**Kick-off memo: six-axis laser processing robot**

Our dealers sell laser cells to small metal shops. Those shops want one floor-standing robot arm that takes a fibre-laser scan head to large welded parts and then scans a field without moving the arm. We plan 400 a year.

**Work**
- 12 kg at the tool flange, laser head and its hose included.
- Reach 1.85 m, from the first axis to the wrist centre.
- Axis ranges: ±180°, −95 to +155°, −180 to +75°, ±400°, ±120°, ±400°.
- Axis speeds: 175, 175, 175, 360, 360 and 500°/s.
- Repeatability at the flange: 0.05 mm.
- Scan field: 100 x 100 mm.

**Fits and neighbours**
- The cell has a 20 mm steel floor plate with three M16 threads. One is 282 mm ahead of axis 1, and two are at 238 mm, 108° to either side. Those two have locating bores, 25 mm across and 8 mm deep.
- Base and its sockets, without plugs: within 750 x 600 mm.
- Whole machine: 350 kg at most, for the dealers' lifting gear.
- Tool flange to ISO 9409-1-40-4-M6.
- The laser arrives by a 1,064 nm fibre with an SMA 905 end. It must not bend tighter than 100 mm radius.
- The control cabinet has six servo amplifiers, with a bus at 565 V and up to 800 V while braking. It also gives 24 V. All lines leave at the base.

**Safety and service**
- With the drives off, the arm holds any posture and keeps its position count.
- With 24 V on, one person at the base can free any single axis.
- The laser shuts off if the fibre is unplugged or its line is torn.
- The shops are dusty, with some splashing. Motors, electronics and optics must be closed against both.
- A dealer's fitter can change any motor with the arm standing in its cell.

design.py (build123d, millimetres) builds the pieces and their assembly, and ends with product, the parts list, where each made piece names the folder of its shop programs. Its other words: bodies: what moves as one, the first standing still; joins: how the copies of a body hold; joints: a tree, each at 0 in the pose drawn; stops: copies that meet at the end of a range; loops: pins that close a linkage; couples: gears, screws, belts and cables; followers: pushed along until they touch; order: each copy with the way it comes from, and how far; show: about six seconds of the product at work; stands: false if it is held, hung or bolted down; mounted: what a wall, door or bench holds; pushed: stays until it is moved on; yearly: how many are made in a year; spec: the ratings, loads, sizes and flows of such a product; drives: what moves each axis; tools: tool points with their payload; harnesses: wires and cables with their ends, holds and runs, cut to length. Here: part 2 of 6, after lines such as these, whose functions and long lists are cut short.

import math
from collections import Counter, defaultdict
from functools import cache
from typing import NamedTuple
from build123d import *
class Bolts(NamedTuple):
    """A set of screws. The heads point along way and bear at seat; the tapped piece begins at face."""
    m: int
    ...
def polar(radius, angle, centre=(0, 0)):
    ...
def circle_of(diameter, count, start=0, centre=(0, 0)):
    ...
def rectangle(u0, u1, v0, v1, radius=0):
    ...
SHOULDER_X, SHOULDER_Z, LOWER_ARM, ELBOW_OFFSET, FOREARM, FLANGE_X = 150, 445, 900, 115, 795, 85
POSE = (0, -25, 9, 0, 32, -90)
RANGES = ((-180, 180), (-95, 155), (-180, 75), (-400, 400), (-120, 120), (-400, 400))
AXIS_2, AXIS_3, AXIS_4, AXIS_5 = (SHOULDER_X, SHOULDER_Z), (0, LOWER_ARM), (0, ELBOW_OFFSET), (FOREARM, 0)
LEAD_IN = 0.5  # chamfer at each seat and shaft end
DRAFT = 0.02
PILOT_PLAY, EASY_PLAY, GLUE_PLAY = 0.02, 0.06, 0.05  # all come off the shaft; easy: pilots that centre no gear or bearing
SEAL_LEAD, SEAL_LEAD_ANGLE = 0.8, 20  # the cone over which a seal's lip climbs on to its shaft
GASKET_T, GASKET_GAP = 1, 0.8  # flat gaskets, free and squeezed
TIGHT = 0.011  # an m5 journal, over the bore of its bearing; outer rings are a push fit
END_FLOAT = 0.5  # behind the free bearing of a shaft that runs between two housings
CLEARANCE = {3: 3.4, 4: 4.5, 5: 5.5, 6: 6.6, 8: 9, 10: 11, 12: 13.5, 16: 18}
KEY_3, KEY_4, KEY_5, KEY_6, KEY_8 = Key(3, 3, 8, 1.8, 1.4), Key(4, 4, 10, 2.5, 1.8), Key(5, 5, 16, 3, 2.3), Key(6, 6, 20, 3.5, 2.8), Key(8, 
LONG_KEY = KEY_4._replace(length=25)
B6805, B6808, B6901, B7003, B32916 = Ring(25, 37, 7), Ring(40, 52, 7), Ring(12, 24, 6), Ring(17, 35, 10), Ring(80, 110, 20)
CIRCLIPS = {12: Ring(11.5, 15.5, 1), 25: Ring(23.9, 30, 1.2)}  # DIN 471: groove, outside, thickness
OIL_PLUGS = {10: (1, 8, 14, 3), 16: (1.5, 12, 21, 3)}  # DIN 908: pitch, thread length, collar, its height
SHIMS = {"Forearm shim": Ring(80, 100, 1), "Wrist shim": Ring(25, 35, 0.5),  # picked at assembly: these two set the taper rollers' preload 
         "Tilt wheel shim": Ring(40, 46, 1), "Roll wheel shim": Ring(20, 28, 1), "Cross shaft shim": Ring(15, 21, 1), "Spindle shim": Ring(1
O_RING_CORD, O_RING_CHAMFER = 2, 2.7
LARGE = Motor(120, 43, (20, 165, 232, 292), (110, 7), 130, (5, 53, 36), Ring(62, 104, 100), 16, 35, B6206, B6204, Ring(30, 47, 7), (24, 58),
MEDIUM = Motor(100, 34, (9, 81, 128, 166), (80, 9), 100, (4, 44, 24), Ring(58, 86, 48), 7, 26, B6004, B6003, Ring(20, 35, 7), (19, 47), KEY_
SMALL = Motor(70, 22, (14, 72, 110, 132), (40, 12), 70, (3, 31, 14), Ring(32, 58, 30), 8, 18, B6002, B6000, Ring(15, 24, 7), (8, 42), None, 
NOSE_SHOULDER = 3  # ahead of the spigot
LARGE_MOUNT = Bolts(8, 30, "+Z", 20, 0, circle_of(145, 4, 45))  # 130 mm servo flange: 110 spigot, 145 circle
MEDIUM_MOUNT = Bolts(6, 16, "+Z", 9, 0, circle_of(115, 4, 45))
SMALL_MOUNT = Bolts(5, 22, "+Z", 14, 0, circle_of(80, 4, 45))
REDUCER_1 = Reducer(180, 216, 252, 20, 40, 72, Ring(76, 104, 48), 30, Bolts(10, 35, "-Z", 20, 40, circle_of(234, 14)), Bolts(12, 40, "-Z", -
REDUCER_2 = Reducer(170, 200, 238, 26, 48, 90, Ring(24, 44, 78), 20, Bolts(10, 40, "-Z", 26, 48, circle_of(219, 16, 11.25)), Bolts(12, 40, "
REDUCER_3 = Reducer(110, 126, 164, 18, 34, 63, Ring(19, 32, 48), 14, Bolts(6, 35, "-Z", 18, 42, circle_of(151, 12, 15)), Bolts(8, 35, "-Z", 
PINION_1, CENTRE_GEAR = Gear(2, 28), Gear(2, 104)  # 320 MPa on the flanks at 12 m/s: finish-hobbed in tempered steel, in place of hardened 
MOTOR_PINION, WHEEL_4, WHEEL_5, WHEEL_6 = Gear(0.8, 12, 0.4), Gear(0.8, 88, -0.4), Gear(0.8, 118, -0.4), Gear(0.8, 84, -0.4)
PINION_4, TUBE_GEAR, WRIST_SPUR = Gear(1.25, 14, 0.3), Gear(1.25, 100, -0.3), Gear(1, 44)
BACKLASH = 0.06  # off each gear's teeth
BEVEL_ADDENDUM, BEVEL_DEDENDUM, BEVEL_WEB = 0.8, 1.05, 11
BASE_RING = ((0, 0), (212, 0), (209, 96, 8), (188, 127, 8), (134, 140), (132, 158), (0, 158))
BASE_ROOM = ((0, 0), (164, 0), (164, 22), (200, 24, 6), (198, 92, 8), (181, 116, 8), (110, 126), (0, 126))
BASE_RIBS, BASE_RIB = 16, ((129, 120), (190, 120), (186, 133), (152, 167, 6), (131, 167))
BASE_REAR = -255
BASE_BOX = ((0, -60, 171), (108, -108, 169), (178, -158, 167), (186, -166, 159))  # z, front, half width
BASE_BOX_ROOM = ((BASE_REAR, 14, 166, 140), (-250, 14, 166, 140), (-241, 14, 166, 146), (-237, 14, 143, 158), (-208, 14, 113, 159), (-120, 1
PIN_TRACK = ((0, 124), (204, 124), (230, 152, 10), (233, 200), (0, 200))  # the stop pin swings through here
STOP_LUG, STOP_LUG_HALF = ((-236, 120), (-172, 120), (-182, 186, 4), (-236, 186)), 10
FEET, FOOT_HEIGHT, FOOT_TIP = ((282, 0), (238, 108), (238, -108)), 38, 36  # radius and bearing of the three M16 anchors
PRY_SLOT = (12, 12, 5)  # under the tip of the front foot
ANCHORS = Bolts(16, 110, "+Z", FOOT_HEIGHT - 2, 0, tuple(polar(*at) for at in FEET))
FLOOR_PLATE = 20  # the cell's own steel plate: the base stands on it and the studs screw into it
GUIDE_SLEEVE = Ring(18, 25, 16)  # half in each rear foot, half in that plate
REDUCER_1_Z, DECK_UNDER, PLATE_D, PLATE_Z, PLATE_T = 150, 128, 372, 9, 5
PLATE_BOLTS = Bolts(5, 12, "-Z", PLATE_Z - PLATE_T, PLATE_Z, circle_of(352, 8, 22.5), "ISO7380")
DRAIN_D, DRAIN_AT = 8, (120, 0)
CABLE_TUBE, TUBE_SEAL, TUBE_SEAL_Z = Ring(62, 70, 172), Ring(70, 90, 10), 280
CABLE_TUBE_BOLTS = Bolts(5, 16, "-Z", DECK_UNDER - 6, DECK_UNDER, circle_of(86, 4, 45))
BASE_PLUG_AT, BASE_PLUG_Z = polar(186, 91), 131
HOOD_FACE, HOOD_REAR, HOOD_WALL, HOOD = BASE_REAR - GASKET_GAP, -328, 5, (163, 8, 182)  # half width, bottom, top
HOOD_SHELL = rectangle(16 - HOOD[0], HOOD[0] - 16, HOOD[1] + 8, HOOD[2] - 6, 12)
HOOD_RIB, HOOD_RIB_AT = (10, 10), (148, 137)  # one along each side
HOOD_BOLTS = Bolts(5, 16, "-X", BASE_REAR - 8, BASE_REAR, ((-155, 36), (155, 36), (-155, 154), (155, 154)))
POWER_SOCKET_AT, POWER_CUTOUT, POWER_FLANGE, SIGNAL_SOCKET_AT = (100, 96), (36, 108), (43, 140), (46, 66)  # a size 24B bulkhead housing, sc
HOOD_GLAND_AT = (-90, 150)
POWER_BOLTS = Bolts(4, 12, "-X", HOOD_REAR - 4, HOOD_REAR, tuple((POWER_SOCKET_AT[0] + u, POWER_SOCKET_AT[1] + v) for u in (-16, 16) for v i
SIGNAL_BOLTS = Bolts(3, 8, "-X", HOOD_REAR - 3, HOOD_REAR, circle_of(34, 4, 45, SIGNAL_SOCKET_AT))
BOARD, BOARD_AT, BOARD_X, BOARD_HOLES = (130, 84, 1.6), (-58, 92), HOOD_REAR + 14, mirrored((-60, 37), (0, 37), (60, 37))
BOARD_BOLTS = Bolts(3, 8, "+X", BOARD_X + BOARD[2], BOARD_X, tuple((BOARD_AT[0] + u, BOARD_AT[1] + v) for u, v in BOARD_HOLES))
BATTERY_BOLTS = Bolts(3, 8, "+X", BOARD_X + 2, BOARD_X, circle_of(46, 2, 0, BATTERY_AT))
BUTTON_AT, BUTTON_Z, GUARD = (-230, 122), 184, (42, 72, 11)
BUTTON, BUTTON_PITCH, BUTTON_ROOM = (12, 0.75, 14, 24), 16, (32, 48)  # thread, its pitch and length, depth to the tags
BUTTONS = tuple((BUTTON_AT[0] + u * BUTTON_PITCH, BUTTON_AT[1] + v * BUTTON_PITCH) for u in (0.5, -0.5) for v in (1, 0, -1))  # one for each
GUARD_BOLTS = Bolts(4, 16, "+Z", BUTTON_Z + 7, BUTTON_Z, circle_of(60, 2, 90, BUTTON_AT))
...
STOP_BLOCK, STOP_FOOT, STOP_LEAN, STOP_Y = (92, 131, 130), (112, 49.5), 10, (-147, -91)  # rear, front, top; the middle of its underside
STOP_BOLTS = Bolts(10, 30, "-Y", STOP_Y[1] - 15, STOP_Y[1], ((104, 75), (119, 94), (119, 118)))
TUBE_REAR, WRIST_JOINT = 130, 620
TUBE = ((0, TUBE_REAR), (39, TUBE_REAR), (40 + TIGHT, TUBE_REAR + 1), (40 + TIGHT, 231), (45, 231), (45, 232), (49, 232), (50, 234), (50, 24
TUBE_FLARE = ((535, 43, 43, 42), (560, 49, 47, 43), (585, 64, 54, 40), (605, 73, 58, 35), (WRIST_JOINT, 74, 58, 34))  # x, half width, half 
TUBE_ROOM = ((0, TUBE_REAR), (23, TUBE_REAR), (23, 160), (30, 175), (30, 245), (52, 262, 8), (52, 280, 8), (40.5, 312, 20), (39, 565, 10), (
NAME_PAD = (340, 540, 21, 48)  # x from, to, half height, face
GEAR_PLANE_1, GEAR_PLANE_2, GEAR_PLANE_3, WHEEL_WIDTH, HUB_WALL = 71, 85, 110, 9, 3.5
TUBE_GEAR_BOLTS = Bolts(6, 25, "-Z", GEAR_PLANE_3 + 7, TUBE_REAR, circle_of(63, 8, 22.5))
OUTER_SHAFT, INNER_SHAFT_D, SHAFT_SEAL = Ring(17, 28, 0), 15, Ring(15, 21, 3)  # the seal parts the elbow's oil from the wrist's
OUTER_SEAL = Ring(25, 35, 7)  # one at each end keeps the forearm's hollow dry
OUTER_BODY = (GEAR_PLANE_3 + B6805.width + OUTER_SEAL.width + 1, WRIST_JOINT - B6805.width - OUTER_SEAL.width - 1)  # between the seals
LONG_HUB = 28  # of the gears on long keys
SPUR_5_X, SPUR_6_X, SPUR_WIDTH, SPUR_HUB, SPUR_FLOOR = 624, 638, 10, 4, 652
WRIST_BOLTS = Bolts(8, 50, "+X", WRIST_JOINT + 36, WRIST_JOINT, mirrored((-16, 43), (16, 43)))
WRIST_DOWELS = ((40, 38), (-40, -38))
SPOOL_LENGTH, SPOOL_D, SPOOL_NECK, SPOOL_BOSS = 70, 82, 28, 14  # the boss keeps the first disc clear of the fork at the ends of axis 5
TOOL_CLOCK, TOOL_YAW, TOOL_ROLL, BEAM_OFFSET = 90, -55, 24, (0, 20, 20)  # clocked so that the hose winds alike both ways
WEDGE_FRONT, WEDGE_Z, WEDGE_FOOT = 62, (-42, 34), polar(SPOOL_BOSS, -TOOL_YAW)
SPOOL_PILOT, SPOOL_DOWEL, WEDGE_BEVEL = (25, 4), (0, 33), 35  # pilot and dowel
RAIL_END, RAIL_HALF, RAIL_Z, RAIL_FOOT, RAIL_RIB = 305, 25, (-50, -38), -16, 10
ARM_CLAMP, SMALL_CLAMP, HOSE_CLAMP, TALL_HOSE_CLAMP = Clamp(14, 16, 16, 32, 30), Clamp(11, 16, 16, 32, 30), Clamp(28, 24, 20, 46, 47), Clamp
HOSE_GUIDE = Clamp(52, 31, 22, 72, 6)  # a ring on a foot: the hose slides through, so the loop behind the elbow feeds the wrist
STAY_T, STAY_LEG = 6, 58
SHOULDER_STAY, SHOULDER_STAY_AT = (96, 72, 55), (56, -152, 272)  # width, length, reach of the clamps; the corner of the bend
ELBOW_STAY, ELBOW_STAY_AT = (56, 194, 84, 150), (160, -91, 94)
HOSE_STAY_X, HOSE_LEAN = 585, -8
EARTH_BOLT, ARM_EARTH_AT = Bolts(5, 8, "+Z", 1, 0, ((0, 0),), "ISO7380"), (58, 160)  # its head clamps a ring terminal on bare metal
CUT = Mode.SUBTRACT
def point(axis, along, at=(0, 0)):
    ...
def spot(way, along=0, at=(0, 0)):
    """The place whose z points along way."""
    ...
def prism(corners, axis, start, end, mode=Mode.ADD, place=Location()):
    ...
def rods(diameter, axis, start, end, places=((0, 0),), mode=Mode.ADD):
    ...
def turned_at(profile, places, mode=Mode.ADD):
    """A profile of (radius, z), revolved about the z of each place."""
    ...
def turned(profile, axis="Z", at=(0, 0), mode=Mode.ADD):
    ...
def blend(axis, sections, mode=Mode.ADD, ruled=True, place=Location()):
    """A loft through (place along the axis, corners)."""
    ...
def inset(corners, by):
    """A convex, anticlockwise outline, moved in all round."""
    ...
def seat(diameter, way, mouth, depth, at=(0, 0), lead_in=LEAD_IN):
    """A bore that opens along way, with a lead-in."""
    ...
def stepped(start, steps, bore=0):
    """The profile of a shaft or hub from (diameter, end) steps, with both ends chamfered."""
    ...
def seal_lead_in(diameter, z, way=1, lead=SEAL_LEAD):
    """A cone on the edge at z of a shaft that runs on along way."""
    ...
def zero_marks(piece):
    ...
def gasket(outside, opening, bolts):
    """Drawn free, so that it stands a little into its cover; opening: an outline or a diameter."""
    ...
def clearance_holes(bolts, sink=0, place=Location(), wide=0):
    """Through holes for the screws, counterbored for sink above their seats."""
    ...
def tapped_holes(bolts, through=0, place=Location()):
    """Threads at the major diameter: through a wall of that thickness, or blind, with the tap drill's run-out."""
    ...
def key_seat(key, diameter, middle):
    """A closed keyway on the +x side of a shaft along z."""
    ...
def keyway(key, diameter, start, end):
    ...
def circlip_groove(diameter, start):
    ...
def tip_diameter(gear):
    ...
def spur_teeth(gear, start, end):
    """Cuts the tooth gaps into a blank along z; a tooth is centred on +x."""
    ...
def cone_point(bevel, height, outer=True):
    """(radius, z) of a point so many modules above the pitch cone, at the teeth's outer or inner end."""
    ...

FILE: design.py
def bevel_flank(bevel, height):
    """The point of a spherical involute so many modules above the pitch cone, beside the gap on +x, in the plane that touches the back cone there."""
    pressure, pitch = math.radians(20), math.atan2(bevel.teeth, bevel.mate)
    base, (r, z) = math.asin(math.sin(pitch) * math.cos(pressure)), cone_point(bevel, height)
    involute = lambda cone: math.acos(math.cos(cone) / math.cos(base)) / math.sin(base) - math.acos(math.tan(base) / math.tan(cone))
    thickness = math.pi / 2 + 2 * bevel.shift * math.tan(pressure) - BACKLASH / bevel.module
    half_gap = (math.pi - thickness) / bevel.teeth - involute(pitch) + involute(max(math.atan2(r, z), base))
    ray, middle = Vector(*polar(r, math.degrees(half_gap)), z), point("Y", 0, cone_point(bevel, 0))
    return ray * middle.dot(middle) / ray.dot(middle)


def bevel_gap(bevel):
    """One tooth gap, centred on +x, that tapers to the apex."""
    root, tip = bevel.shift - BEVEL_DEDENDUM, bevel.shift + BEVEL_ADDENDUM + 0.1
    left = [bevel_flank(bevel, root + (tip - root) * k / 10) for k in range(11)]
    sections, crown = [], bevel_flank(bevel, tip + 0.3)
    for share in (0.56, 1.12):
        a, b = ([Vector(p.X, side * p.Y, p.Z) * share for p in left] for side in (1, -1))
        sections.append(Wire([Edge.make_spline(a), Edge.make_three_point_arc(a[-1], Vector(crown.X, 0, crown.Z) * share, b[-1]), Edge.make_spline(b[::-1]), Edge.make_line(b[0], a[0])]))
    return Solid.make_loft(sections, ruled=True)


def bevel_teeth(bevel):
    gap = bevel_gap(bevel)
    add([Rot(0, 0, 360 * (k + 0.5) / bevel.teeth) * gap for k in range(bevel.teeth)], mode=CUT)


def clamp_bolts(clamp):
    return Bolts(5, 5 * math.ceil(clamp.top / 5 + 1) if clamp.top > 10 else 12, "+Z", clamp.top, 0, circle_of(clamp.pitch, 2, 90))


def around(at, size, radius=0):
    return rectangle(at[0] - size[0] / 2, at[0] + size[0] / 2, at[1] - size[1] / 2, at[1] + size[1] / 2, radius)


# ================================================================ the links' frames, and the places of units in them
BASE = Pos(0, 0, FLOOR_PLATE) * Rot(0, 0, 180)
FRAME = BASE * Rot(0, 0, POSE[0])
ARM = FRAME * Pos(SHOULDER_X, 0, SHOULDER_Z) * Rot(0, POSE[1], 0)
ELBOW = ARM * Pos(0, 0, LOWER_ARM) * Rot(0, POSE[2], 0)
FORE = ELBOW * Pos(0, 0, ELBOW_OFFSET) * Rot(POSE[3], 0, 0)
TILT = FORE * Pos(FOREARM, 0, 0) * Rot(0, POSE[4], 0)
ROLL = TILT * Rot(POSE[5], 0, 0)
WEDGE_ON_ROLL = Pos(FLANGE_X + SPOOL_LENGTH - SPOOL_BOSS, 0, 0) * Rot(TOOL_CLOCK, 0, 0) * Rot(0, 0, TOOL_YAW)
TOOL_ON_WEDGE = Rot(TOOL_ROLL, 0, 0) * Pos(BEAM_OFFSET)
TOOL = ROLL * WEDGE_ON_ROLL * TOOL_ON_WEDGE

ALONG_X = spot("+X")
REDUCER_1_PLACE, REDUCER_2_PLACE, REDUCER_3_PLACE = spot("+Z", REDUCER_1_Z), spot("+Y", REDUCER_2_Y, AXIS_2), spot("+Y", REDUCER_3_Y)
CARRIER_2_PLACE, CARRIER_3_PLACE = spot("+Y", REDUCER_2_Y), spot("+Y", REDUCER_3_Y, AXIS_3)
MOTOR_1_PLACE = spot("+Z", MOTOR_1_Z, MOTOR_1_AT) * Rot(0, 0, 90)
MOTOR_2_PLACE = spot("+Y", MOTOR_2_Y, AXIS_2) * Rot(0, 0, 180)
MOTOR_3_PLACE = spot("+Y", MOTOR_3_Y) * Rot(0, 0, 180)
WRIST_MOTOR_PLACES = [spot("-X", face, at) for at, face in WRIST_MOTORS]
TONGUE_FLANKS = [Rot(0, side * TONGUE_ANGLE, 0) * Pos(0, TONGUE_FLOOR, 0) * Rot(0, 0, side * TONGUE_DRAFT) for side in (1, -1)]
ARM_DAMPER_PLACES = [flank * spot(way, 0, (ARM_DAMPER[1] / 2, ARM_DAMPER_R)) * Rot(0, 0, 90) for flank, way in zip(TONGUE_FLANKS, ("+X", "-X"))]
PAD_PLACE = spot("+X", PAD_X, PAD_AT)
STOP_DAMPER_Y = STOP_Y[0] + DAMPER[1] / 2 + 1
STOP_DAMPER_PLACES = [Pos(STOP_BLOCK[0], STOP_DAMPER_Y, STOP_BLOCK[2] - DAMPER[0] / 2 - 2) * Rot(0, -90, 0), Pos(point("Y", STOP_DAMPER_Y, STOP_FOOT)) * Rot(0, 180 + STOP_LEAN, 0)]
WEDGE_BEVEL_PLACE = TOOL_ON_WEDGE * Pos(WEDGE_FRONT, 0, RAIL_Z[0]) * Rot(0, -WEDGE_BEVEL, 0)
ZERO_MARKS = {"Base": [Rot(0, 0, ZERO_BEARING) * Pos(160, 0, 159) * Rot(0, 45, 0)],
              "Turning frame": [spot("+X", SHOULDER_X + 133, (-105, SHOULDER_Z))],
              "Lower arm": [spot("+X", 130.2, (-122, 0)), spot("+X", 73.2, (-106, LOWER_ARM))],
              "Elbow housing": [spot("-Y", ELBOW_SIDE, (91, 0))],
              "Collar": [spot("-Y", -78.4, (239, ELBOW_OFFSET))],
              "Forearm tube": [spot("-Y", -77.7, (254, 0))],
              "Wrist housing": [spot("+X", FOREARM + 58, (-42, 0))],
              "Wrist nose": [spot("-X", -25.5, (0, 60))],
              "Tool flange": [spot("-X", -25, (0, 79))]}
PLATE_CLAMPS = [(clamp, Pos(x, y, PLATE_Z) * Rot(0, 0, turn)) for clamp, x, y, turn in ((ARM_CLAMP, -110, 10, 40), (SMALL_CLAMP, -70, 118, 20), (ARM_CLAMP, -95, 65, 30))]  # each points into its coil
FRAME_CLAMPS = [(clamp, Pos(x, y, FRAME_TOP) * Rot(0, 0, 90)) for clamp, x, y in ((ARM_CLAMP, -14, -74), (SMALL_CLAMP, -22, 74))]
ARM_CLAMPS = [(clamp, spot("-Y", face, (x, z)) * Rot(0, 0, 90 + lean)) for clamp, (x, z, face, lean) in zip((ARM_CLAMP, ARM_CLAMP, TALL_HOSE_CLAMP, TALL_HOSE_CLAMP), ARM_CLAMP_PADS)]
SHOULDER_STAY_PLACE, ELBOW_STAY_PLACE = Pos(SHOULDER_STAY_AT), Pos(ELBOW_STAY_AT) * Rot(0, 180, 0)
STAY_BOLTS = Bolts(6, 16, "-Y", -STAY_T, 0, ((0, -28), (0, -48)))
SHOULDER_STAY_CLAMPS = [(clamp, Pos(x, -SHOULDER_STAY[2], 0) * Rot(0, 0, 90)) for clamp, x in ((ARM_CLAMP, 23), (ARM_CLAMP, -23))]
ELBOW_STAY_CLAMPS = [(ARM_CLAMP, Pos(0, -ELBOW_STAY[2], 0) * Rot(0, 0, 90)), (HOSE_GUIDE, spot("-Z", -STAY_T, (0, -ELBOW_STAY[3])) * Rot(0, 0, 180))]
FOREARM_CLAMP = spot("-Z", -58, (HOSE_STAY_X, 0))
WEDGE_CLAMP = Pos(42, 19, WEDGE_Z[1]) * Rot(0, 0, HOSE_LEAN)
GUIDE_BOLTS = Bolts(5, 12, "+X", COLLAR_FRONT + GUIDE_T, COLLAR_FRONT, ((-8, 14), (14, 14)))
EARTH_PLACES = {"base": spot("-Z", DECK_UNDER, (-61, 0)) * Rot(0, 0, 180), "frame": Pos(-50, -58, FRAME_TOP) * Rot(0, 0, -90),  # the wire leaves along x
                "lower arm": spot("-Y", ARM_CLAMP_PADS[0][2], ARM_EARTH_AT) * Rot(0, 0, 90), "elbow": spot("-X", CASE_PARTING, (124, -72)) * Rot(0, 0, 180)}


# ================================================================ base
def foot(radius):
    """An anchor pad between two ribs, along +x."""
    with BuildPart() as part:
        plan = lambda tip, half, corner: ((150, -half - 30), (tip, -half, corner), (tip, half, corner), (150, half + 30))
        blend("Z", [(0, plan(radius + FOOT_TIP, 40, 26)), (FOOT_HEIGHT - 5, plan(radius + FOOT_TIP - 1, 39, 25)), (FOOT_HEIGHT, plan(radius + FOOT_TIP - 6, 36, 22))])
        blend("Z", [(FOOT_HEIGHT - 8, plan(radius + 16, 41, 5)), (126, plan(radius / 2 + 82, 38, 5)), (132, plan(radius / 2 + 70, 34, 5))])
    return part.part


@cache
def base_skin():
    with BuildPart() as part:
        blend("Z", [(z, ((BASE_REAR, -half), (front, -half, 10), (front, half, 10), (BASE_REAR, half))) for z, front, half in BASE_BOX])
        turned(PIN_TRACK, mode=CUT)
        turned(BASE_RING)
        with BuildPart(mode=Mode.PRIVATE) as lug:
            prism(STOP_LUG, "Y", -20, 20)
            prism(((-STOP_LUG_HALF - 3, 120), (STOP_LUG_HALF + 3, 120), (STOP_LUG_HALF, 186), (-STOP_LUG_HALF, 186)), "X", BASE_REAR, 0, Mode.INTERSECT)
        add(lug.part)
        with BuildPart(mode=Mode.PRIVATE) as rib:
            prism(BASE_RIB, "Y", -18, 18)
            prism(((-16, 118), (16, 118), (10, 170), (-10, 170)), "X", 120, 200, Mode.INTERSECT)
        with PolarLocations(0, BASE_RIBS, 180 / BASE_RIBS):
            add(rib.part)
        for radius, angle in FEET:
            add(Rot(0, 0, angle) * foot(radius))
            pocket = [(FOOT_HEIGHT, rectangle(min(radius - 26, 228), 340, -26, 26, 14)), (140, rectangle(min(radius - 42, 208), 340, -29, 29, 14))]
            blend("Z", pocket, CUT, place=Rot(0, 0, angle))
        turned(((0, 100), (20, 100), (17, BASE_PLUG_Z + 2), (0, BASE_PLUG_Z + 2)), at=BASE_PLUG_AT)
    return part.part


@cache
def base_room():
    with BuildPart() as part:
        turned(BASE_ROOM)
        blend("X", [(x, rectangle(-half, half, floor, roof, 10)) for x, floor, roof, half in BASE_BOX_ROOM])
        prism(((170, 25), (217, 25, 6), (204, 98, 8), (170, 110)), "Y", -27, 27)
        prism(inset(around(BUTTON_AT, BUTTON_ROOM, 8), -1), "Z", 100, BUTTON_Z - BUTTON[2])
    return part.part


def make_base():
    with BuildPart() as part:
        add(base_skin())
        add(base_room(), mode=CUT)
        seat(REDUCER_1.carrier, "+Z", 158, 158 - REDUCER_1_Z, lead_in=1)
        rods(176, "Z", 120, DECK_UNDER, mode=CUT)
        seat(CABLE_TUBE.outside, "-Z", DECK_UNDER, 30, lead_in=O_RING_CHAMFER)
        rods(PLATE_D + 1, "Z", 0, PLATE_Z, mode=CUT)
        clearance_holes(REDUCER_1.carrier_bolts, place=REDUCER_1_PLACE)
        clearance_holes(ANCHORS, sink=2, wide=36)
        for bolts in (PLATE_BOLTS, CABLE_TUBE_BOLTS, HOOD_BOLTS, GUARD_BOLTS):
            tapped_holes(bolts)
        tapped_holes(EARTH_BOLT, place=EARTH_PLACES["base"])
        rods(80, "Z", BUTTON_Z, 190, [BUTTON_AT], CUT)
        rods(BUTTON[0], "Z", 160, BUTTON_Z, BUTTONS, CUT)  # M12 x 0.75 for the brake release buttons
        for at in ANCHORS.points[1:]:
            seat(GUIDE_SLEEVE.outside, "-Z", 0, GUIDE_SLEEVE.width / 2, at)
        prism(around((FEET[0][0] + FOOT_TIP, 0), (2 * PRY_SLOT[0], PRY_SLOT[1]), 4.5), "Z", 0, PRY_SLOT[2], CUT)
        zero_marks("Base")
        rods(25, "Z", BASE_PLUG_Z, 140, [BASE_PLUG_AT], CUT)
        rods(16, "Z", 90, BASE_PLUG_Z, [BASE_PLUG_AT], CUT)  # M16 x 1.5, a spare cable entry
    return part.part


def make_bottom_plate():
    with BuildPart() as part:
        rods(PLATE_D, "Z", PLATE_Z - PLATE_T, PLATE_Z)
        clearance_holes(PLATE_BOLTS)
        rods(DRAIN_D, "Z", 0, PLATE_Z, [DRAIN_AT], CUT)
        for clamp, place in PLATE_CLAMPS:
            tapped_holes(clamp_bolts(clamp), PLATE_T, place)
    return part.part


def make_cable_tube():
    with BuildPart() as part:
        turned(stepped(DECK_UNDER - 6, ((100, DECK_UNDER), (CABLE_TUBE.outside - PILOT_PLAY, DECK_UNDER - 6 + CABLE_TUBE.width)), CABLE_TUBE.bore))
        seal_lead_in(CABLE_TUBE.outside - PILOT_PLAY, DECK_UNDER - 6 + CABLE_TUBE.width, -1, 2 * SEAL_LEAD)
        clearance_holes(CABLE_TUBE_BOLTS)
    return part.part


@cache
def hood_casting():
    (half, bottom, top), shell = HOOD, HOOD_SHELL
    with BuildPart() as part:
        blend("X", [(HOOD_FACE, rectangle(-half, half, bottom, top, 8)), (BASE_REAR - 8, rectangle(-half + 0.5, half - 0.5, bottom + 0.5, top - 0.5, 8))])
        blend("X", [(BASE_REAR - 4, shell), (HOOD_REAR + 4, inset(shell, 2)), (HOOD_REAR, inset(shell, 5))])
        blend("X", [(BASE_REAR - 4, rectangle(-half + 2, half - 2, top - 12, top - 1, 3)), (HOOD_REAR - 12, rectangle(-half + 4, half - 4, top - 10, top - 4, 2))])  # drip roof
        for side in (1, -1):
            rib = around((side * HOOD_RIB_AT[0], HOOD_RIB_AT[1]), HOOD_RIB, 3)
            blend("X", [(BASE_REAR - 4, rib), (HOOD_REAR + 5, inset(rib, 1.5))])
        blend("X", [(HOOD_FACE, inset(shell, HOOD_WALL)), (HOOD_REAR + HOOD_WALL + 1, inset(shell, HOOD_WALL + 3))], CUT)
        turned_at(((0, -9), (6, -9), (5, 0), (0, 0)), [spot("+X", BOARD_X, at) for at in BOARD_BOLTS.points + BATTERY_BOLTS.points])
    return part.part


def make_connector_hood():
    (y, z), (wide, high) = POWER_SOCKET_AT, POWER_CUTOUT
    with BuildPart() as part:
        add(hood_casting())
        prism(rectangle(y - wide / 2, y + wide / 2, z - high / 2, z + high / 2, 5), "X", HOOD_REAR, BOARD_X, CUT)
        rods(23, "X", HOOD_REAR, BOARD_X, [SIGNAL_SOCKET_AT], CUT)
        rods(25, "X", HOOD_REAR, HOOD_REAR + HOOD_WALL + 1, [HOOD_GLAND_AT], CUT)  # M25 x 1.5
        clearance_holes(HOOD_BOLTS)
        tapped_holes(POWER_BOLTS, HOOD_WALL + 1)
        tapped_holes(SIGNAL_BOLTS, HOOD_WALL + 1)
        tapped_holes(BOARD_BOLTS)
        tapped_holes(BATTERY_BOLTS)
    return part.part


def make_hood_gasket():
    (half, bottom, top), (_, floor, roof, mouth) = HOOD, BASE_BOX_ROOM[0]
    return gasket(rectangle(-half, half, bottom, top, 8), rectangle(-mouth, mouth, floor + 6, roof, 10), HOOD_BOLTS)


def make_button_guard():
    """Each button lies in a well of its own, so that a finger presses only one."""
    top = BUTTON_Z + GUARD[2]
    with BuildPart() as part:
        prism(around(BUTTON_AT, GUARD, 10), "Z", BUTTON_Z, top)
        prism(around(BUTTON_AT, BUTTON_ROOM, 8), "Z", BUTTON_Z, BUTTON_Z + 3, CUT)
        for at in BUTTONS:
            seat(13, "+Z", top, GUARD[2], at)
        clearance_holes(GUARD_BOLTS, sink=6)
    return part.part


def make_measuring_board():
    with BuildPart() as part:
        prism(rectangle(-BOARD[0] / 2, BOARD[0] / 2, -BOARD[1] / 2, BOARD[1] / 2), "Z", 0, BOARD[2])
        rods(3.2, "Z", 0, BOARD[2], BOARD_HOLES, CUT)
    return part.part


# ================================================================ turning frame
def pin_slot():
    """The stop pin leans on the ends of this slot."""
    swing = math.radians(PIN_SWING)
    half = (PIN_PIVOT - PIN_MOUTH) * math.tan(swing) + PIN_D / 2 / math.cos(swing)
    return around((PIN_X, 0), (PIN_D + 2, 2 * half), PIN_D / 2)


@cache
def frame_skin():
    with BuildPart() as part:
        turned(DRUM, "Y", AXIS_2)
        blend("Z", [(z, ((x0 + 4, y0, 8), (x1 - 5, y0, min(corner + 20, 60) if z > 220 else corner), (x1, 0), (x1 - y1 / 12, y1, corner * y1 / (y1 + 14)), (x0 + y1 / 20, y1, 2), (x0, 0)))
                    for z, x0, x1, y0, y1, corner in NECK], ruled=False)
        turned(DRUM_RECESS, "Y", AXIS_2, CUT)
        prism(NECK_SLOT, "Y", *NECK_SLOT_Y, CUT)
        turned(FRAME_BODY)
        with BuildPart(mode=Mode.PRIVATE) as plaque:
            blend("Y", [(90, inset(FRAME_PLAQUE, -1.5)), (150, inset(FRAME_PLAQUE, 1.5))])
            rods(2 * (FRAME_BODY[2][0] + PLAQUE_T), "Z", FRAME_UNDER, FRAME_TOP, mode=Mode.INTERSECT)
        add(plaque.part)
        turned(MOTOR_1_LOBE, at=MOTOR_1_AT)
        blend("Z", [(PIN_MOUTH, around((PIN_X, 0), (PIN_D + 16, 88), 27.5)), (PIN_ROOF, around((PIN_X, 0), (PIN_D + 24, 88), 31.5))])
        with BuildPart(mode=Mode.PRIVATE) as lug:
            prism(LUG, "Y", *LUG_Y)
            prism(LUG_EYE, "Y", *LUG_Y, CUT)
            rods(266, "Y", *LUG_Y, [AXIS_2], CUT)
        add(lug.part)
        for side, limit, root in zip((1, -1), RANGES[1][::-1], BUTTRESS_ROOTS):
            flank = Pos(SHOULDER_X, 0, SHOULDER_Z) * Rot(0, limit + side * (OVERRUN + TONGUE_ANGLE), 0)
            prism([(side * (ARM_DAMPER[2] + back), out, *radius) for out, back, *radius in BUTTRESS], "Y", BUTTRESS_FACE, root, place=flank)
        x, y, z = SHOULDER_STAY_AT
        blend("Y", [(-100, rectangle(x - 26, x + 26, z - 62, z - 4, 8)), (y, rectangle(x - 22, x + 22, z - 58, z - 8, 6))])
        for thread, at, face, _ in FRAME_PLUGS[:2]:
            turned(((0, 120), (thread + 5, 120), (thread + 2, face), (0, face)), "Y", at)
        turned(((0, 20), (14, 20), (12, NECK_BOSS.face), (0, NECK_BOSS.face)), "Y", NECK_BOSS.points[0])
    return part.part


@cache
def frame_room():
    with BuildPart() as part:
        turned(FRAME_ROOM)
        blend("X", [(x, ((y0, z0, 12), (y1, z0, 12), (y1, z1 - 10, 10), (y0, z1 + 6, 12))) for x, y0, y1, z0, z1 in NECK_ROOM])
        turned(((0, 220), (35, 220, 5), (35, MOTOR_1_Z), (0, MOTOR_1_Z)), at=MOTOR_1_AT)
    return part.part

def make_turning_frame():
    case_face, half = REDUCER_1_Z + REDUCER_1.flange_to, LARGE.flange / 2 + 2
    with BuildPart() as part:
        add(frame_skin())
        add(frame_room(), mode=CUT)
        rods(REDUCER_1.flange + 2, "Z", FRAME_UNDER, case_face, mode=CUT)
        seat(REDUCER_1.pilot, "-Z", case_face, 37, lead_in=O_RING_CHAMFER)
        tapped_holes(REDUCER_1.case_bolts, place=REDUCER_1_PLACE)
        seat(TUBE_SEAL.outside, "-Z", TUBE_SEAL_Z, TUBE_SEAL.width)
        rods(CABLE_TUBE.outside + 10, "Z", TUBE_SEAL_Z, FRAME_TOP, mode=CUT)
        prism(rectangle(-240, MOTOR_1_AT[0] + half, -160, 160), "Z", MOTOR_1_Z, FRAME_TOP + 1, CUT)
        seat(LARGE.spigot[0], "+Z", MOTOR_1_Z, 22, MOTOR_1_AT, O_RING_CHAMFER)
        tapped_holes(LARGE_MOUNT, place=MOTOR_1_PLACE)
        rods(DRUM_SEAT, "Y", BUTTRESS_FACE, DRUM_FACE, [AXIS_2], CUT)
        seat(REDUCER_2.pilot, "-Y", DRUM_FACE, 43, AXIS_2, O_RING_CHAMFER)
        tapped_holes(REDUCER_2.case_bolts, place=REDUCER_2_PLACE)
        seat(LARGE.spigot[0], "+Y", MOTOR_2_Y, 20, AXIS_2, O_RING_CHAMFER)
        tapped_holes(LARGE_MOUNT, place=MOTOR_2_PLACE)
        prism(around((PIN_X, 0), (PIN_D + 6, 110), PIN_D / 2), "Z", PIN_Z[0], PIN_MOUTH, CUT)
        prism(pin_slot(), "Z", PIN_MOUTH, PIN_ROOF, CUT)
        r = PIVOT.outside / 2
        turned(((0, PIN_X + 50), (r, PIN_X + 50), (r, PIN_X - PIVOT.width / 2), (0, PIN_X - PIVOT.width / 2 - 2)), "X", (0, PIN_PIVOT), CUT)
        tapped_holes(EARTH_BOLT, place=EARTH_PLACES["frame"])
        for thread, at, face, end in FRAME_PLUGS:
            rods(thread, "Y", face - 14, face, [at], CUT)
            rods(thread - OIL_PLUGS[thread][0], "Y", end, face, [at], CUT)
        for clamp, place in FRAME_CLAMPS:
            tapped_holes(clamp_bolts(clamp), place=place)
        tapped_holes(STAY_BOLTS, place=SHOULDER_STAY_PLACE)
        tapped_holes(NECK_BOSS)
        rods(LUG_HOLE[0], "Y", *LUG_Y, [LUG_HOLE[1]], CUT)
        prism(around(ZERO_SLOT_AT, ZERO_SLOT[0], 3.5), "Y", ZERO_SLOT[2], 160, CUT)
        zero_marks("Turning frame")
    return part.part


def make_stop_pin():
    with BuildPart() as part:
        turned(stepped(PIN_Z[0], ((PIN_D, PIN_Z[1]),)))
        rods(PIVOT.outside + 0.2, "X", -PIN_D, PIN_D, [(0, PIN_PIVOT)], CUT)
    return part.part


def rubber_block(size):
    long, wide, high = size
    plan = rectangle(-long / 2, long / 2, -wide / 2, wide / 2, 6)
    with BuildPart() as part:
        blend("Z", [(0, plan), (high - 2, inset(plan, 0.5)), (high, inset(plan, 2))])
        rods(BUSH.outside, "Z", 0, high, mode=CUT)
        rods(BUSH_FLANGE[0] + 1, "Z", BUSH.width, high, mode=CUT)
    return part.part


def make_damper():
    return rubber_block(DAMPER)


def make_arm_damper():
    return rubber_block(ARM_DAMPER)


def make_arm_pad():
    return rubber_block(PAD)


def make_damper_bush():
    with BuildPart() as part:
        turned(stepped(0, ((BUSH.outside, BUSH.width), BUSH_FLANGE)))
        rods(BUSH.bore, "Z", 0, BUSH_FLANGE[1], mode=CUT)
    return part.part


def make_centre_gear():
    top = CENTRE_GEAR_Z + CENTRE_GEAR_WIDTH
    with BuildPart() as part:
        turned(stepped(CENTRE_GEAR_Z - 4, ((116, CENTRE_GEAR_Z), (tip_diameter(CENTRE_GEAR), top)), REDUCER_1.sleeve.bore))
        seat(REDUCER_1.sleeve.outside, "-Z", CENTRE_GEAR_Z - 4, 4)
        seat(180, "+Z", top, top - CENTRE_GEAR_BOLTS.seat)
        clearance_holes(CENTRE_GEAR_BOLTS)
        spur_teeth(CENTRE_GEAR, CENTRE_GEAR_Z, top)
    return part.part


def make_axis_1_pinion():
    end, shoulder = -LARGE.nose[1] - 0.5, -LARGE.spigot[1] - NOSE_SHOULDER
    with BuildPart() as part:
        turned(stepped(end, ((tip_diameter(PINION_1), end + 17), (40, shoulder)), LARGE.nose[0]))
        keyway(LARGE.key, LARGE.nose[0], end, shoulder)
        spur_teeth(PINION_1, end, end + 17)
    return part.part


def stay(size, clamps):
    """An angle of sheet: the short leg hangs down on y = 0, the long one reaches out to -y under z = 0."""
    wide, long = size[:2]
    with BuildPart() as part:
        prism(((0, -STAY_LEG), (0, 0, 2 * STAY_T), (-long, 0), (-long, -STAY_T), (-STAY_T, -STAY_T, STAY_T), (-STAY_T, -STAY_LEG)), "X", -wide / 2, wide / 2)
        clearance_holes(STAY_BOLTS)
        for clamp, place in clamps:
            tapped_holes(clamp_bolts(clamp), STAY_T, place)
    return part.part


def make_shoulder_stay():
    return stay(SHOULDER_STAY, SHOULDER_STAY_CLAMPS)


def make_elbow_stay():
    return stay(ELBOW_STAY, ELBOW_STAY_CLAMPS)


# ================================================================ lower arm
def arm_section(half, outer, inner, bevel, wall=0):
    """A box with bevelled corners, widest at the parting."""
    half, outer, inner, bevel, back = half - wall, outer + wall, inner - wall, bevel - wall / 2, 20 - wall / 2
    side = ((half - 1.5 - back, outer, 14), (half - 1.5, outer + back, 14), (half, ARM_PARTING), (half - 1, inner - bevel, 12), (half - 1 - bevel, inner, 16))
    return (*side, *((-x, *rest) for x, *rest in reversed(side)))


def window(x, z):
    return rectangle(x - WINDOW[0] / 2, x + WINDOW[0] / 2, z - WINDOW[1] / 2, z + WINDOW[1] / 2, WINDOW[2])


def beside_tongue(grow):
    """The relief in which the dampers lie."""
    (tip, root), lean = (z + grow for z in TONGUE_Z), math.radians(TONGUE_ANGLE)
    flank = lambda z: z * math.tan(lean) - grow / math.cos(lean)
    side = ((140, 0), (140, root), (flank(root), root, 4), (flank(tip), tip, 4))
    return (*side, *((-x, *rest) for x, *rest in reversed(side)))


@cache
def arm_skin():
    with BuildPart() as part:
        blend("Z", [(z, arm_section(*row)) for z, *row in ARM_ROWS], ruled=False)
        blend("Y", [(TONGUE_FLOOR + up, beside_tongue(up * math.tan(math.radians(TONGUE_DRAFT)))) for up in (0, 24)], CUT)
        (start, floor), (half, tip) = HEAD_RELIEF, HEAD_TONGUE
        relief = lambda grow: ((-140, LOWER_ARM + 1), (140, LOWER_ARM + 1), (140, start - grow), (half - grow, start - grow, 8), (half - grow, tip - grow, 6),
                               (grow - half, tip - grow, 6), (grow - half, start - grow, 8), (-140, start - grow))
        blend("Y", [(floor, relief(0)), (-95, relief(1.5))], CUT)
        blend("Y", [(ARM_ROWS[1][3] - PLAQUE_T, inset(ARM_PLAQUE, -1)), (ARM_ROWS[1][3] + PLAQUE_T, ARM_PLAQUE)])
        turned(ARM_HUB_2, "Y")
        turned(ARM_HUB_3, "Y", AXIS_3)
        for (*_, room), at, floor in zip(ARM_PLUGS, ((0, 0), AXIS_3), (REDUCER_2_Y, REDUCER_3_Y)):
            turned(((0, floor - 5), (room / 2, floor - 5, 2), (room / 2 + 3, -90), (0, -90)), "Y", at, CUT)
        turned(ARM_RECESS_2, "Y", mode=CUT)
        turned(ARM_RECESS_3, "Y", AXIS_3, CUT)
        for clamp, place in ARM_CLAMPS:
            plan = rectangle(-12, 12, -clamp.pitch / 2 - 8, clamp.pitch / 2 + 8, 6)
            blend("Z", [(0, plan), (-32, inset(plan, -2))], place=place)
        turned_at(((0, 0), (10, 0), (11, -12), (0, -12)), [EARTH_PLACES["lower arm"]])
        blend("Y", [(-112, inset(ARM_LUG[::-1], 2)), (ARM_PARTING, ARM_LUG[::-1])])
        y, z = PAD_AT
        blend("Y", [(y - 29, rectangle(60, PAD_X, z - 30, z + 30, 3)), (ARM_PARTING, rectangle(60, PAD_X, z - 32, z + 32, 3))])
    return part.part


@cache
def arm_room():
    with BuildPart() as part:
        blend("Z", [(z, arm_section(*row, ARM_WALL)) for z, *row in ARM_ROWS], ruled=False)
        prism(rectangle(-120, 120, *ARM_ROOM[1:], 8), "Y", -250, -90, Mode.INTERSECT)
        prism(rectangle(-120, 120, HEAD_RELIEF[0] - ARM_WALL - 1, LOWER_ARM), "Y", HEAD_RELIEF[1] - ARM_WALL, -90, CUT)
        blend("Z", [(z, arm_section(ARM_ROWS[1][1] + wider, ARM_ROWS[1][2] + 3, -120, 25, ARM_WALL)) for z, wider in ((ARM_ROOM[0], 1), (ARM_ROOM[1] + 10, -3))])
        for clamp, place in ARM_CLAMPS:
            prism(rectangle(-8, 8, -clamp.pitch / 2 - 7, clamp.pitch / 2 + 7, 6), "Z", -17, 0, CUT, place)
        rods(20, "X", PAD_X - 20, PAD_X, [PAD_AT], CUT)
        for z in ARM_WINDOWS:
            prism(window(0, z), "Y", -130, -90)
        for z in ARM_PORTS:
            prism(window(PORT_X, z), "Y", -240, -190)  # the harness goes in and out
    return part.part


def make_lower_arm():
    with BuildPart() as part:
        add(arm_skin())
        add(arm_room(), mode=CUT)
        seat(SKIRT_BORE, "+Y", -116, -116 - SKIRT_FLOOR)
        seat(REDUCER_2.carrier, "+Y", SKIRT_FLOOR, SKIRT_FLOOR - REDUCER_2_Y, lead_in=CARRIER_LEAD_IN)
        rods(ELBOW_RELIEF, "Y", -100, -90, [AXIS_3], CUT)
        seat(REDUCER_3.carrier, "+Y", -100, -100 - REDUCER_3_Y, AXIS_3, CARRIER_LEAD_IN)
        clearance_holes(REDUCER_2.carrier_bolts, 3, CARRIER_2_PLACE)
        clearance_holes(REDUCER_3.carrier_bolts, 3, CARRIER_3_PLACE)
        for points, face, _ in ARM_PLUGS:
            for diameter, start, end in ARM_PLUG_HOLE:
                rods(diameter, "Y", face + start, face + end, points, CUT)
        for clamp, place in ARM_CLAMPS:
            tapped_holes(clamp_bolts(clamp), place=place)
        for place in (PAD_PLACE, *ARM_DAMPER_PLACES):
            tapped_holes(DAMPER_BOLT, place=place)
        tapped_holes(EARTH_BOLT, place=EARTH_PLACES["lower arm"])
        zero_marks("Lower arm")
    return part.part


# ================================================================ elbow
def motor_pad(grow):
    """One face under the flanges of motors 4 and 6."""
    (y4, z4), (y6, z6), half = WRIST_MOTORS[0][0], WRIST_MOTORS[2][0], SMALL.flange / 2 + grow
    return ((y6 - half, z6 - half, 6), (y6 + half, z6 - half, 6), (y6 + half, z4 - half, 11), (y4 + half, z4 - half, 6),
            (y4 + half, z4 + half, 6), (y4 - half, z4 + half, 6), (y4 - half, z6 + half, 11), (y6 - half, z6 + half, 6))


def stop_pad(grow):
    """The stop block's seat, widest at the parting."""
    low, high = STOP_FOOT[1] + 8 - grow, STOP_BLOCK[2] + grow
    return (CASE_PARTING, low - 1), (STOP_BLOCK[1] + grow, low, 4), (STOP_BLOCK[1] + grow, high, 4), (CASE_PARTING, high + 1)


@cache
def elbow_skin():
    with BuildPart() as part:
        blend("X", [(CASE_REAR, inset(CASE, CASE_TAPER)), (CASE_PARTING, CASE), (CASE_FRONT, inset(CASE, 1.2))])
        blend("X", [(CASE_PARTING, APRON), (APRON_FRONT - 4, inset(APRON, 0.5)), (APRON_FRONT, inset(APRON, 3))])
        with BuildPart(mode=Mode.PRIVATE) as plate:
            prism(SIDE_PLATE, "Y", ELBOW_SIDE, ELBOW_SIDE + SIDE_PLATE_T)
            prism(((-95, ELBOW_SIDE + SIDE_PLATE_T - 8), (90, ELBOW_SIDE + SIDE_PLATE_T - 1), (90, 0), (-95, 0)), "Z", -130, 130, CUT)
        add(plate.part)
        blend("X", [(MOTOR_PAD, motor_pad(0)), (CASE_REAR, motor_pad(0.3))])
        blend("Y", [(STOP_Y[1], stop_pad(0)), (STOP_Y[1] + 8, stop_pad(2))])
        blend("X", [(CASE_PARTING, inset(CASE_LUG[1], -1)), CASE_LUG])
        for at in CASE_PLUGS:
            turned(((0, 84), (13, 84), (11, CASE_PLUG_Y), (0, CASE_PLUG_Y)), "Y", at)
    return part.part


@cache
def elbow_room():
    with BuildPart() as part:
        blend("X", [(CASE_FLOOR, inset(GEAR_ROOM, 2)), (CASE_FRONT, GEAR_ROOM)])
        blend("X", [(CASE_PARTING, ENTRY_WINDOW), (APRON_FRONT, inset(ENTRY_WINDOW, -1))])
    return part.part


def make_elbow_housing():
    with BuildPart() as part:
        add(elbow_skin())
        add(elbow_room(), mode=CUT)
        rods(REDUCER_3.flange + 6, "Y", -100, ELBOW_SIDE, mode=CUT)
        seat(CUP_D, "-Y", ELBOW_SIDE, 44, lead_in=1)
        tapped_holes(REDUCER_3.case_bolts, place=REDUCER_3_PLACE)
        for (at, face), place in zip(WRIST_MOTORS, WRIST_MOTOR_PLACES):
            seat(SMALL.spigot[0] + 2 * MESH_SETTING, "-X", face, SMALL.spigot[1] + 0.5, at, O_RING_CHAMFER - MESH_SETTING)
            rods(18, "X", face, CASE_FLOOR, [at], CUT)
            tapped_holes(SMALL_MOUNT, place=place)
        for at in (AXIS_4, COUNTERSHAFT_AT):
            seat(B6901.outside, "+X", CASE_FLOOR, B6901.width, at)
            rods(19, "X", CASE_FLOOR - 8, CASE_FLOOR, [at], CUT)
        for bolts in (COLLAR_BOLTS, ENTRY_BOLTS, STOP_BOLTS, *COVER_BOLTS, EAR_BOLT, SIDE_BOLT):
            tapped_holes(bolts)
        rods(6, "X", CASE_FRONT - 10, CASE_FRONT, COLLAR_DOWELS, CUT)
        rods(10, "Y", CASE_PLUG_Y - 10, CASE_PLUG_Y, CASE_PLUGS, CUT)
        rods(9, "Y", 62, CASE_PLUG_Y, CASE_PLUGS, CUT)
        tapped_holes(EARTH_BOLT, place=EARTH_PLACES["elbow"])
        zero_marks("Elbow housing")
    return part.part


def make_stop_block():
    (rear, front, top), (x, z), slope = STOP_BLOCK, STOP_FOOT, math.tan(math.radians(STOP_LEAN))
    with BuildPart() as part:
        prism(((rear, z + (x - rear) * slope, 2), (front, z + (x - front) * slope, 2), (front, top, 2), (rear, top, 2)), "Y", *STOP_Y)
        clearance_holes(STOP_BOLTS, sink=STOP_BOLTS.seat - STOP_Y[0])
        for place in STOP_DAMPER_PLACES:
            tapped_holes(DAMPER_BOLT, place=place)
    return part.part


def make_reducer_cup():
    """Takes reducer 3 on one side and its motor on the other, so that the motor comes off alone."""
    rim = ELBOW_SIDE - MOTOR_3_Y
    with BuildPart() as part:
        turned(stepped(rim - CUP_FLANGE, ((REDUCER_3.flange, rim), (CUP_D - EASY_PLAY, 0))))
        seat(REDUCER_3.pilot, "-Z", rim - CUP_FLANGE, CUP_FLANGE - rim - CUP_FLOOR, lead_in=O_RING_CHAMFER)
        seat(MEDIUM.spigot[0], "+Z", 0, CUP_FLOOR, lead_in=O_RING_CHAMFER)
        rods(CLEARANCE[6], "Z", rim - CUP_FLANGE, rim, REDUCER_3.case_bolts.points, CUT)
        tapped_holes(MEDIUM_MOUNT)
    return part.part


@cache
def collar_skin():
    with BuildPart() as part:
        blend("X", [(CASE_FRONT, inset(CASE, 1.2)), (COLLAR_FRONT - 10, inset(CASE, 2.5)), (COLLAR_FRONT - 3, inset(CASE, 6)), (COLLAR_FRONT, inset(CASE, 13))])
        turned(COLLAR_NOSE, "X", AXIS_4)
        turned(((0, COLLAR_FRONT - 6), (11, COLLAR_FRONT - 6), (10, COLLAR_BOSS.face, 2), (0, COLLAR_BOSS.face)), "X", COLLAR_BOSS.points[0])
        _, y, z = ELBOW_STAY_AT
        blend("X", [(CASE_FRONT, rectangle(y, -70, z - 22, z + 60, 3)), (COLLAR_FRONT - 4, rectangle(y, -70, z - 20, z + 58, 3))])
    return part.part


def make_collar():
    with BuildPart() as part:
        add(collar_skin())
        rods(100, "X", CASE_FRONT, 245, [AXIS_4], CUT)
        seat(B32916.outside, "-X", CASE_FRONT, B32916.width, AXIS_4, 1)
        seat(FOREARM_SEAL.outside, "+X", 245, 245 - FOREARM_SEAL_X, AXIS_4, 1)
        seat(B32916.outside, "+X", FOREARM_SEAL_X, FOREARM_SEAL_X - TUBE_BEARINGS[1], AXIS_4, 1)
        seat(B6901.outside, "-X", CASE_FRONT, B6901.width + END_FLOAT, COUNTERSHAFT_AT)
        rods(19, "X", CASE_FRONT, CASE_FRONT + 8, [COUNTERSHAFT_AT], CUT)
        clearance_holes(COLLAR_BOLTS, sink=50, wide=23)
        rods(6, "X", CASE_FRONT, CASE_FRONT + 8, COLLAR_DOWELS, CUT)
        tapped_holes(STAY_BOLTS, place=ELBOW_STAY_PLACE)
        tapped_holes(GUIDE_BOLTS)
        tapped_holes(COLLAR_BOSS)
        zero_marks("Collar")
    return part.part


def cover_body(wall=0):
    """The hood over the wrist motors and the bulge over motor 3; with a wall, the room inside them."""
    with BuildPart() as part:
        for rows in (COVER_HOOD, COVER_BULGE):
            lift = (*[0] * (len(rows) - 3), wall / 3, wall * 0.8, wall)
            blend("X", [(x + back, inset(rectangle(*plan), wall)) for (x, *plan), back in zip(rows, lift)])
    return part.part


def side_pocket(front, wall=0):
    (y, z), (wide, floor, mouth) = SIDE_BOLT.points[0], SIDE_POCKET
    plan = ((front, y - wide / 2), (front, y + wide / 2 + 1), (SIDE_BOLT.seat - mouth, y + wide / 2 + 1), (SIDE_BOLT.seat - floor, y - wide / 2, 4))
    prism(inset(plan, -wall), "Z", z - wide / 2 - wall, z + wide / 2 + wall, CUT)


def cover_room(wall):
    """What such a wall leaves inside the cover, round its screw pockets and over its ledge."""
    with BuildPart() as part:
        add(cover_body(wall))
        for bolts, pocket in COVER_BOLTS.items():
            rods(pocket + 2 * wall, "X", COVER_HOOD[-1][0], CASE_PARTING, bolts.points, CUT)
        side_pocket(CASE_PARTING, wall)
        prism(inset(SIDE_PLATE[::-1], -COVER_SEAL - wall), "Y", -100, COVER_SEAL_Y + wall, CUT)
    return part.part


def cover_seat(gap):
    """The case, apron and side plate on which the cover closes, grown by the gap."""
    with BuildPart() as part:
        blend("X", [(CASE_REAR - gap, inset(CASE, CASE_TAPER - gap)), (CASE_PARTING, inset(CASE, -gap))])
        prism(around((0, 0), (600, 600)), "X", CASE_PARTING - gap, APRON_FRONT)
        prism(inset(SIDE_PLATE[::-1], -gap), "Y", -100, COVER_SEAL_Y + COVER_SEAL_BACK + COVER_SEAL)
    return part.part


@cache
def cover_casting():
    with BuildPart() as part:
        add(cover_body())
        add(cover_room(COVER_WALL), mode=CUT)
        side_pocket(SIDE_BOLT.seat)
        prism(COVER_EAR, "X", EAR_BOLT.seat, CASE_PARTING)
        add(cover_seat(COVER_GAP), mode=CUT)
        for bolts in (*COVER_BOLTS, EAR_BOLT, SIDE_BOLT):
            rods(COVER_FOOT, "X", bolts.face - COVER_GAP, bolts.face, bolts.points)
    return part.part


def make_rear_cover():
    with BuildPart() as part:
        add(cover_casting())
        for bolts, pocket in COVER_BOLTS.items():
            clearance_holes(bolts, sink=200, wide=pocket)
        clearance_holes(EAR_BOLT)
        clearance_holes(SIDE_BOLT)
    return part.part


def make_cover_seal():
    """Drawn free, so that it stands into the cover's rim."""
    with BuildPart() as part:
        add(cover_room(COVER_SEAL_BACK))
        add(cover_room(COVER_SEAL_BACK + COVER_SEAL), mode=CUT)
        add(cover_seat(0), mode=CUT)
        add(cover_seat(COVER_SEAL), mode=Mode.INTERSECT)
    return part.part


def make_entry_plate():
    with BuildPart() as part:
        prism(ENTRY, "X", APRON_FRONT + GASKET_GAP, ENTRY_BOLTS.seat)
        clearance_holes(ENTRY_BOLTS)
        for thread, at in ENTRY_GLANDS.items():
            rods(thread + 0.5, "X", APRON_FRONT, ENTRY_BOLTS.seat, [at], CUT)
    return part.part


def make_entry_gasket():
    return gasket(ENTRY, inset(ENTRY_WINDOW, -1), ENTRY_BOLTS)


def make_cable_guard():
    """A flag of sheet under the collar, which the harness is tied to."""
    x, y, t = COLLAR_FRONT, GUIDE_Y, GUIDE_T
    with BuildPart() as part:
        prism(((x, 24), (x, y, 2 * t), (x + 62, y), (x + 62, y + t), (x + t, y + t, t), (x + t, 24)), "Z", -46, 22)
        clearance_holes(GUIDE_BOLTS)
        rods(6.5, "Y", y, y + t, [(x + u, z) for u, z in GUIDE_HOLES], CUT)
    return part.part


# ================================================================ forearm
def flare_section(wide, high, corner):
    """A rounded oblong whose sides fall away from their middles by the draft."""
    y, z = wide - DRAFT * high, high - DRAFT * wide
    return (-y, -z, corner), (0, -high), (y, -z, corner), (wide, 0), (y, z, corner), (0, high), (-y, z, corner), (-wide, 0)


@cache
def tube_skin():
    x0, x1, half, face = NAME_PAD
    with BuildPart() as part:
        turned(TUBE, "X")
        blend("X", [(x, flare_section(*size)) for x, *size in TUBE_FLARE], ruled=False)
        for side in (1, -1):
            blend("Y", [(side * 36, rectangle(x0 - 5, x1 + 5, -half - 5, half + 5, 16)), (side * face, rectangle(x0, x1, -half, half, 12))])
        blend("Z", [(0, flare_section(12, 43, 5)), (-28, flare_section(15, 45, 6))], place=FOREARM_CLAMP)
    return part.part

def make_forearm_tube():
    with BuildPart() as part:
        add(tube_skin())
        turned(TUBE_ROOM, "X", mode=CUT)
        seat(B6805.outside, "+X", WRIST_JOINT, B6805.width)
        seat(OUTER_SEAL.outside, "+X", WRIST_JOINT - B6805.width, OUTER_SEAL.width + 1, lead_in=0.3)
        zero_marks("Forearm tube")
        tapped_holes(TUBE_GEAR_BOLTS, place=ALONG_X)
        tapped_holes(WRIST_BOLTS)
        rods(6, "X", WRIST_JOINT - 10, WRIST_JOINT, WRIST_DOWELS, CUT)
        tapped_holes(clamp_bolts(HOSE_GUIDE), place=FOREARM_CLAMP)
    return part.part


def make_tube_gear():
    rim = CASE_FRONT - SHIMS["Forearm shim"].width
    with BuildPart() as part:
        turned(stepped(GEAR_PLANE_3, ((tip_diameter(TUBE_GEAR), TUBE_REAR - 2), (89, rim)), 31))
        seat(B32916.bore + PILOT_PLAY, "+Z", rim, rim - TUBE_REAR)
        seat(B6805.outside, "-Z", GEAR_PLANE_3, B6805.width)
        seat(OUTER_SEAL.outside, "-Z", GEAR_PLANE_3 + B6805.width, OUTER_SEAL.width + 1, lead_in=0.3)
        clearance_holes(TUBE_GEAR_BOLTS, sink=7)
        spur_teeth(TUBE_GEAR, GEAR_PLANE_3, TUBE_REAR - 2)
    return part.part


def keyed_wheel(gear, bore, teeth, hub):
    """A spur gear whose teeth and hub each run from, to."""
    steps = ((bore + 2 * HUB_WALL, teeth[0]), (tip_diameter(gear), teeth[1]), (bore + 2 * HUB_WALL, hub[1]))
    with BuildPart() as part:
        turned(stepped(hub[0], steps[hub[0] == teeth[0]:3 - (hub[1] == teeth[1])], bore))
        keyway(KEY_4, bore, *hub)
        spur_teeth(gear, *teeth)
    return part.part


def make_axis_4_wheel():
    return keyed_wheel(WHEEL_4, 12, (GEAR_PLANE_1, GEAR_PLANE_1 + WHEEL_WIDTH), (CASE_FLOOR, CASE_FLOOR + LONG_HUB))


def make_axis_5_wheel():
    return keyed_wheel(WHEEL_5, 25, (GEAR_PLANE_2, GEAR_PLANE_2 + WHEEL_WIDTH), (GEAR_PLANE_2, GEAR_PLANE_3))


def make_axis_6_wheel():
    return keyed_wheel(WHEEL_6, 12, (GEAR_PLANE_1, GEAR_PLANE_1 + WHEEL_WIDTH), (CASE_FLOOR, GEAR_PLANE_1 + WHEEL_WIDTH))


def make_outer_spur():
    return keyed_wheel(WRIST_SPUR, 25, (SPUR_5_X, SPUR_5_X + SPUR_WIDTH), (WRIST_JOINT, SPUR_5_X + SPUR_WIDTH))


def make_wrist_spur():
    return keyed_wheel(WRIST_SPUR, 12, (0, SPUR_WIDTH), (0, SPUR_WIDTH + SPUR_HUB))


def make_tilt_spur():
    return keyed_wheel(WRIST_SPUR, 12, (0, SPUR_WIDTH), (0, LONG_HUB))


def make_countershaft():
    with BuildPart() as part:
        turned(stepped(CASE_FLOOR - 6, ((12 + TIGHT, CASE_FLOOR + LONG_HUB), (14.6, GEAR_PLANE_3 - 1), (tip_diameter(PINION_4), TUBE_REAR - 1), (14.6, CASE_FRONT), (12 + TIGHT, CASE_FRONT + 6))))
        key_seat(LONG_KEY, 12, CASE_FLOOR + LONG_HUB / 2)
        spur_teeth(PINION_4, GEAR_PLANE_3 - 1, TUBE_REAR - 1)
    return part.part


def make_outer_shaft():
    with BuildPart() as part:
        turned(stepped(GEAR_PLANE_2 - 3, ((25 + TIGHT, OUTER_BODY[0] + 1), (OUTER_SHAFT.outside, OUTER_BODY[1] - 1), (25 + TIGHT, SPUR_6_X - 1)), OUTER_SHAFT.bore))
        for z, way in ((GEAR_PLANE_2 - 3, 1), (SPUR_6_X - 1, -1)):
            seal_lead_in(25 + TIGHT, z, way, LEAD_IN)
        seat(SHAFT_SEAL.outside, "-Z", GEAR_PLANE_2 - 3, SHAFT_SEAL.width, lead_in=0.3)
        key_seat(KEY_4, 25, GEAR_PLANE_2 + 10)
        key_seat(KEY_4, 25, WRIST_JOINT + 7)
        circlip_groove(25, GEAR_PLANE_2 - CIRCLIPS[25].width)
        circlip_groove(25, SPUR_5_X + SPUR_WIDTH)
    return part.part
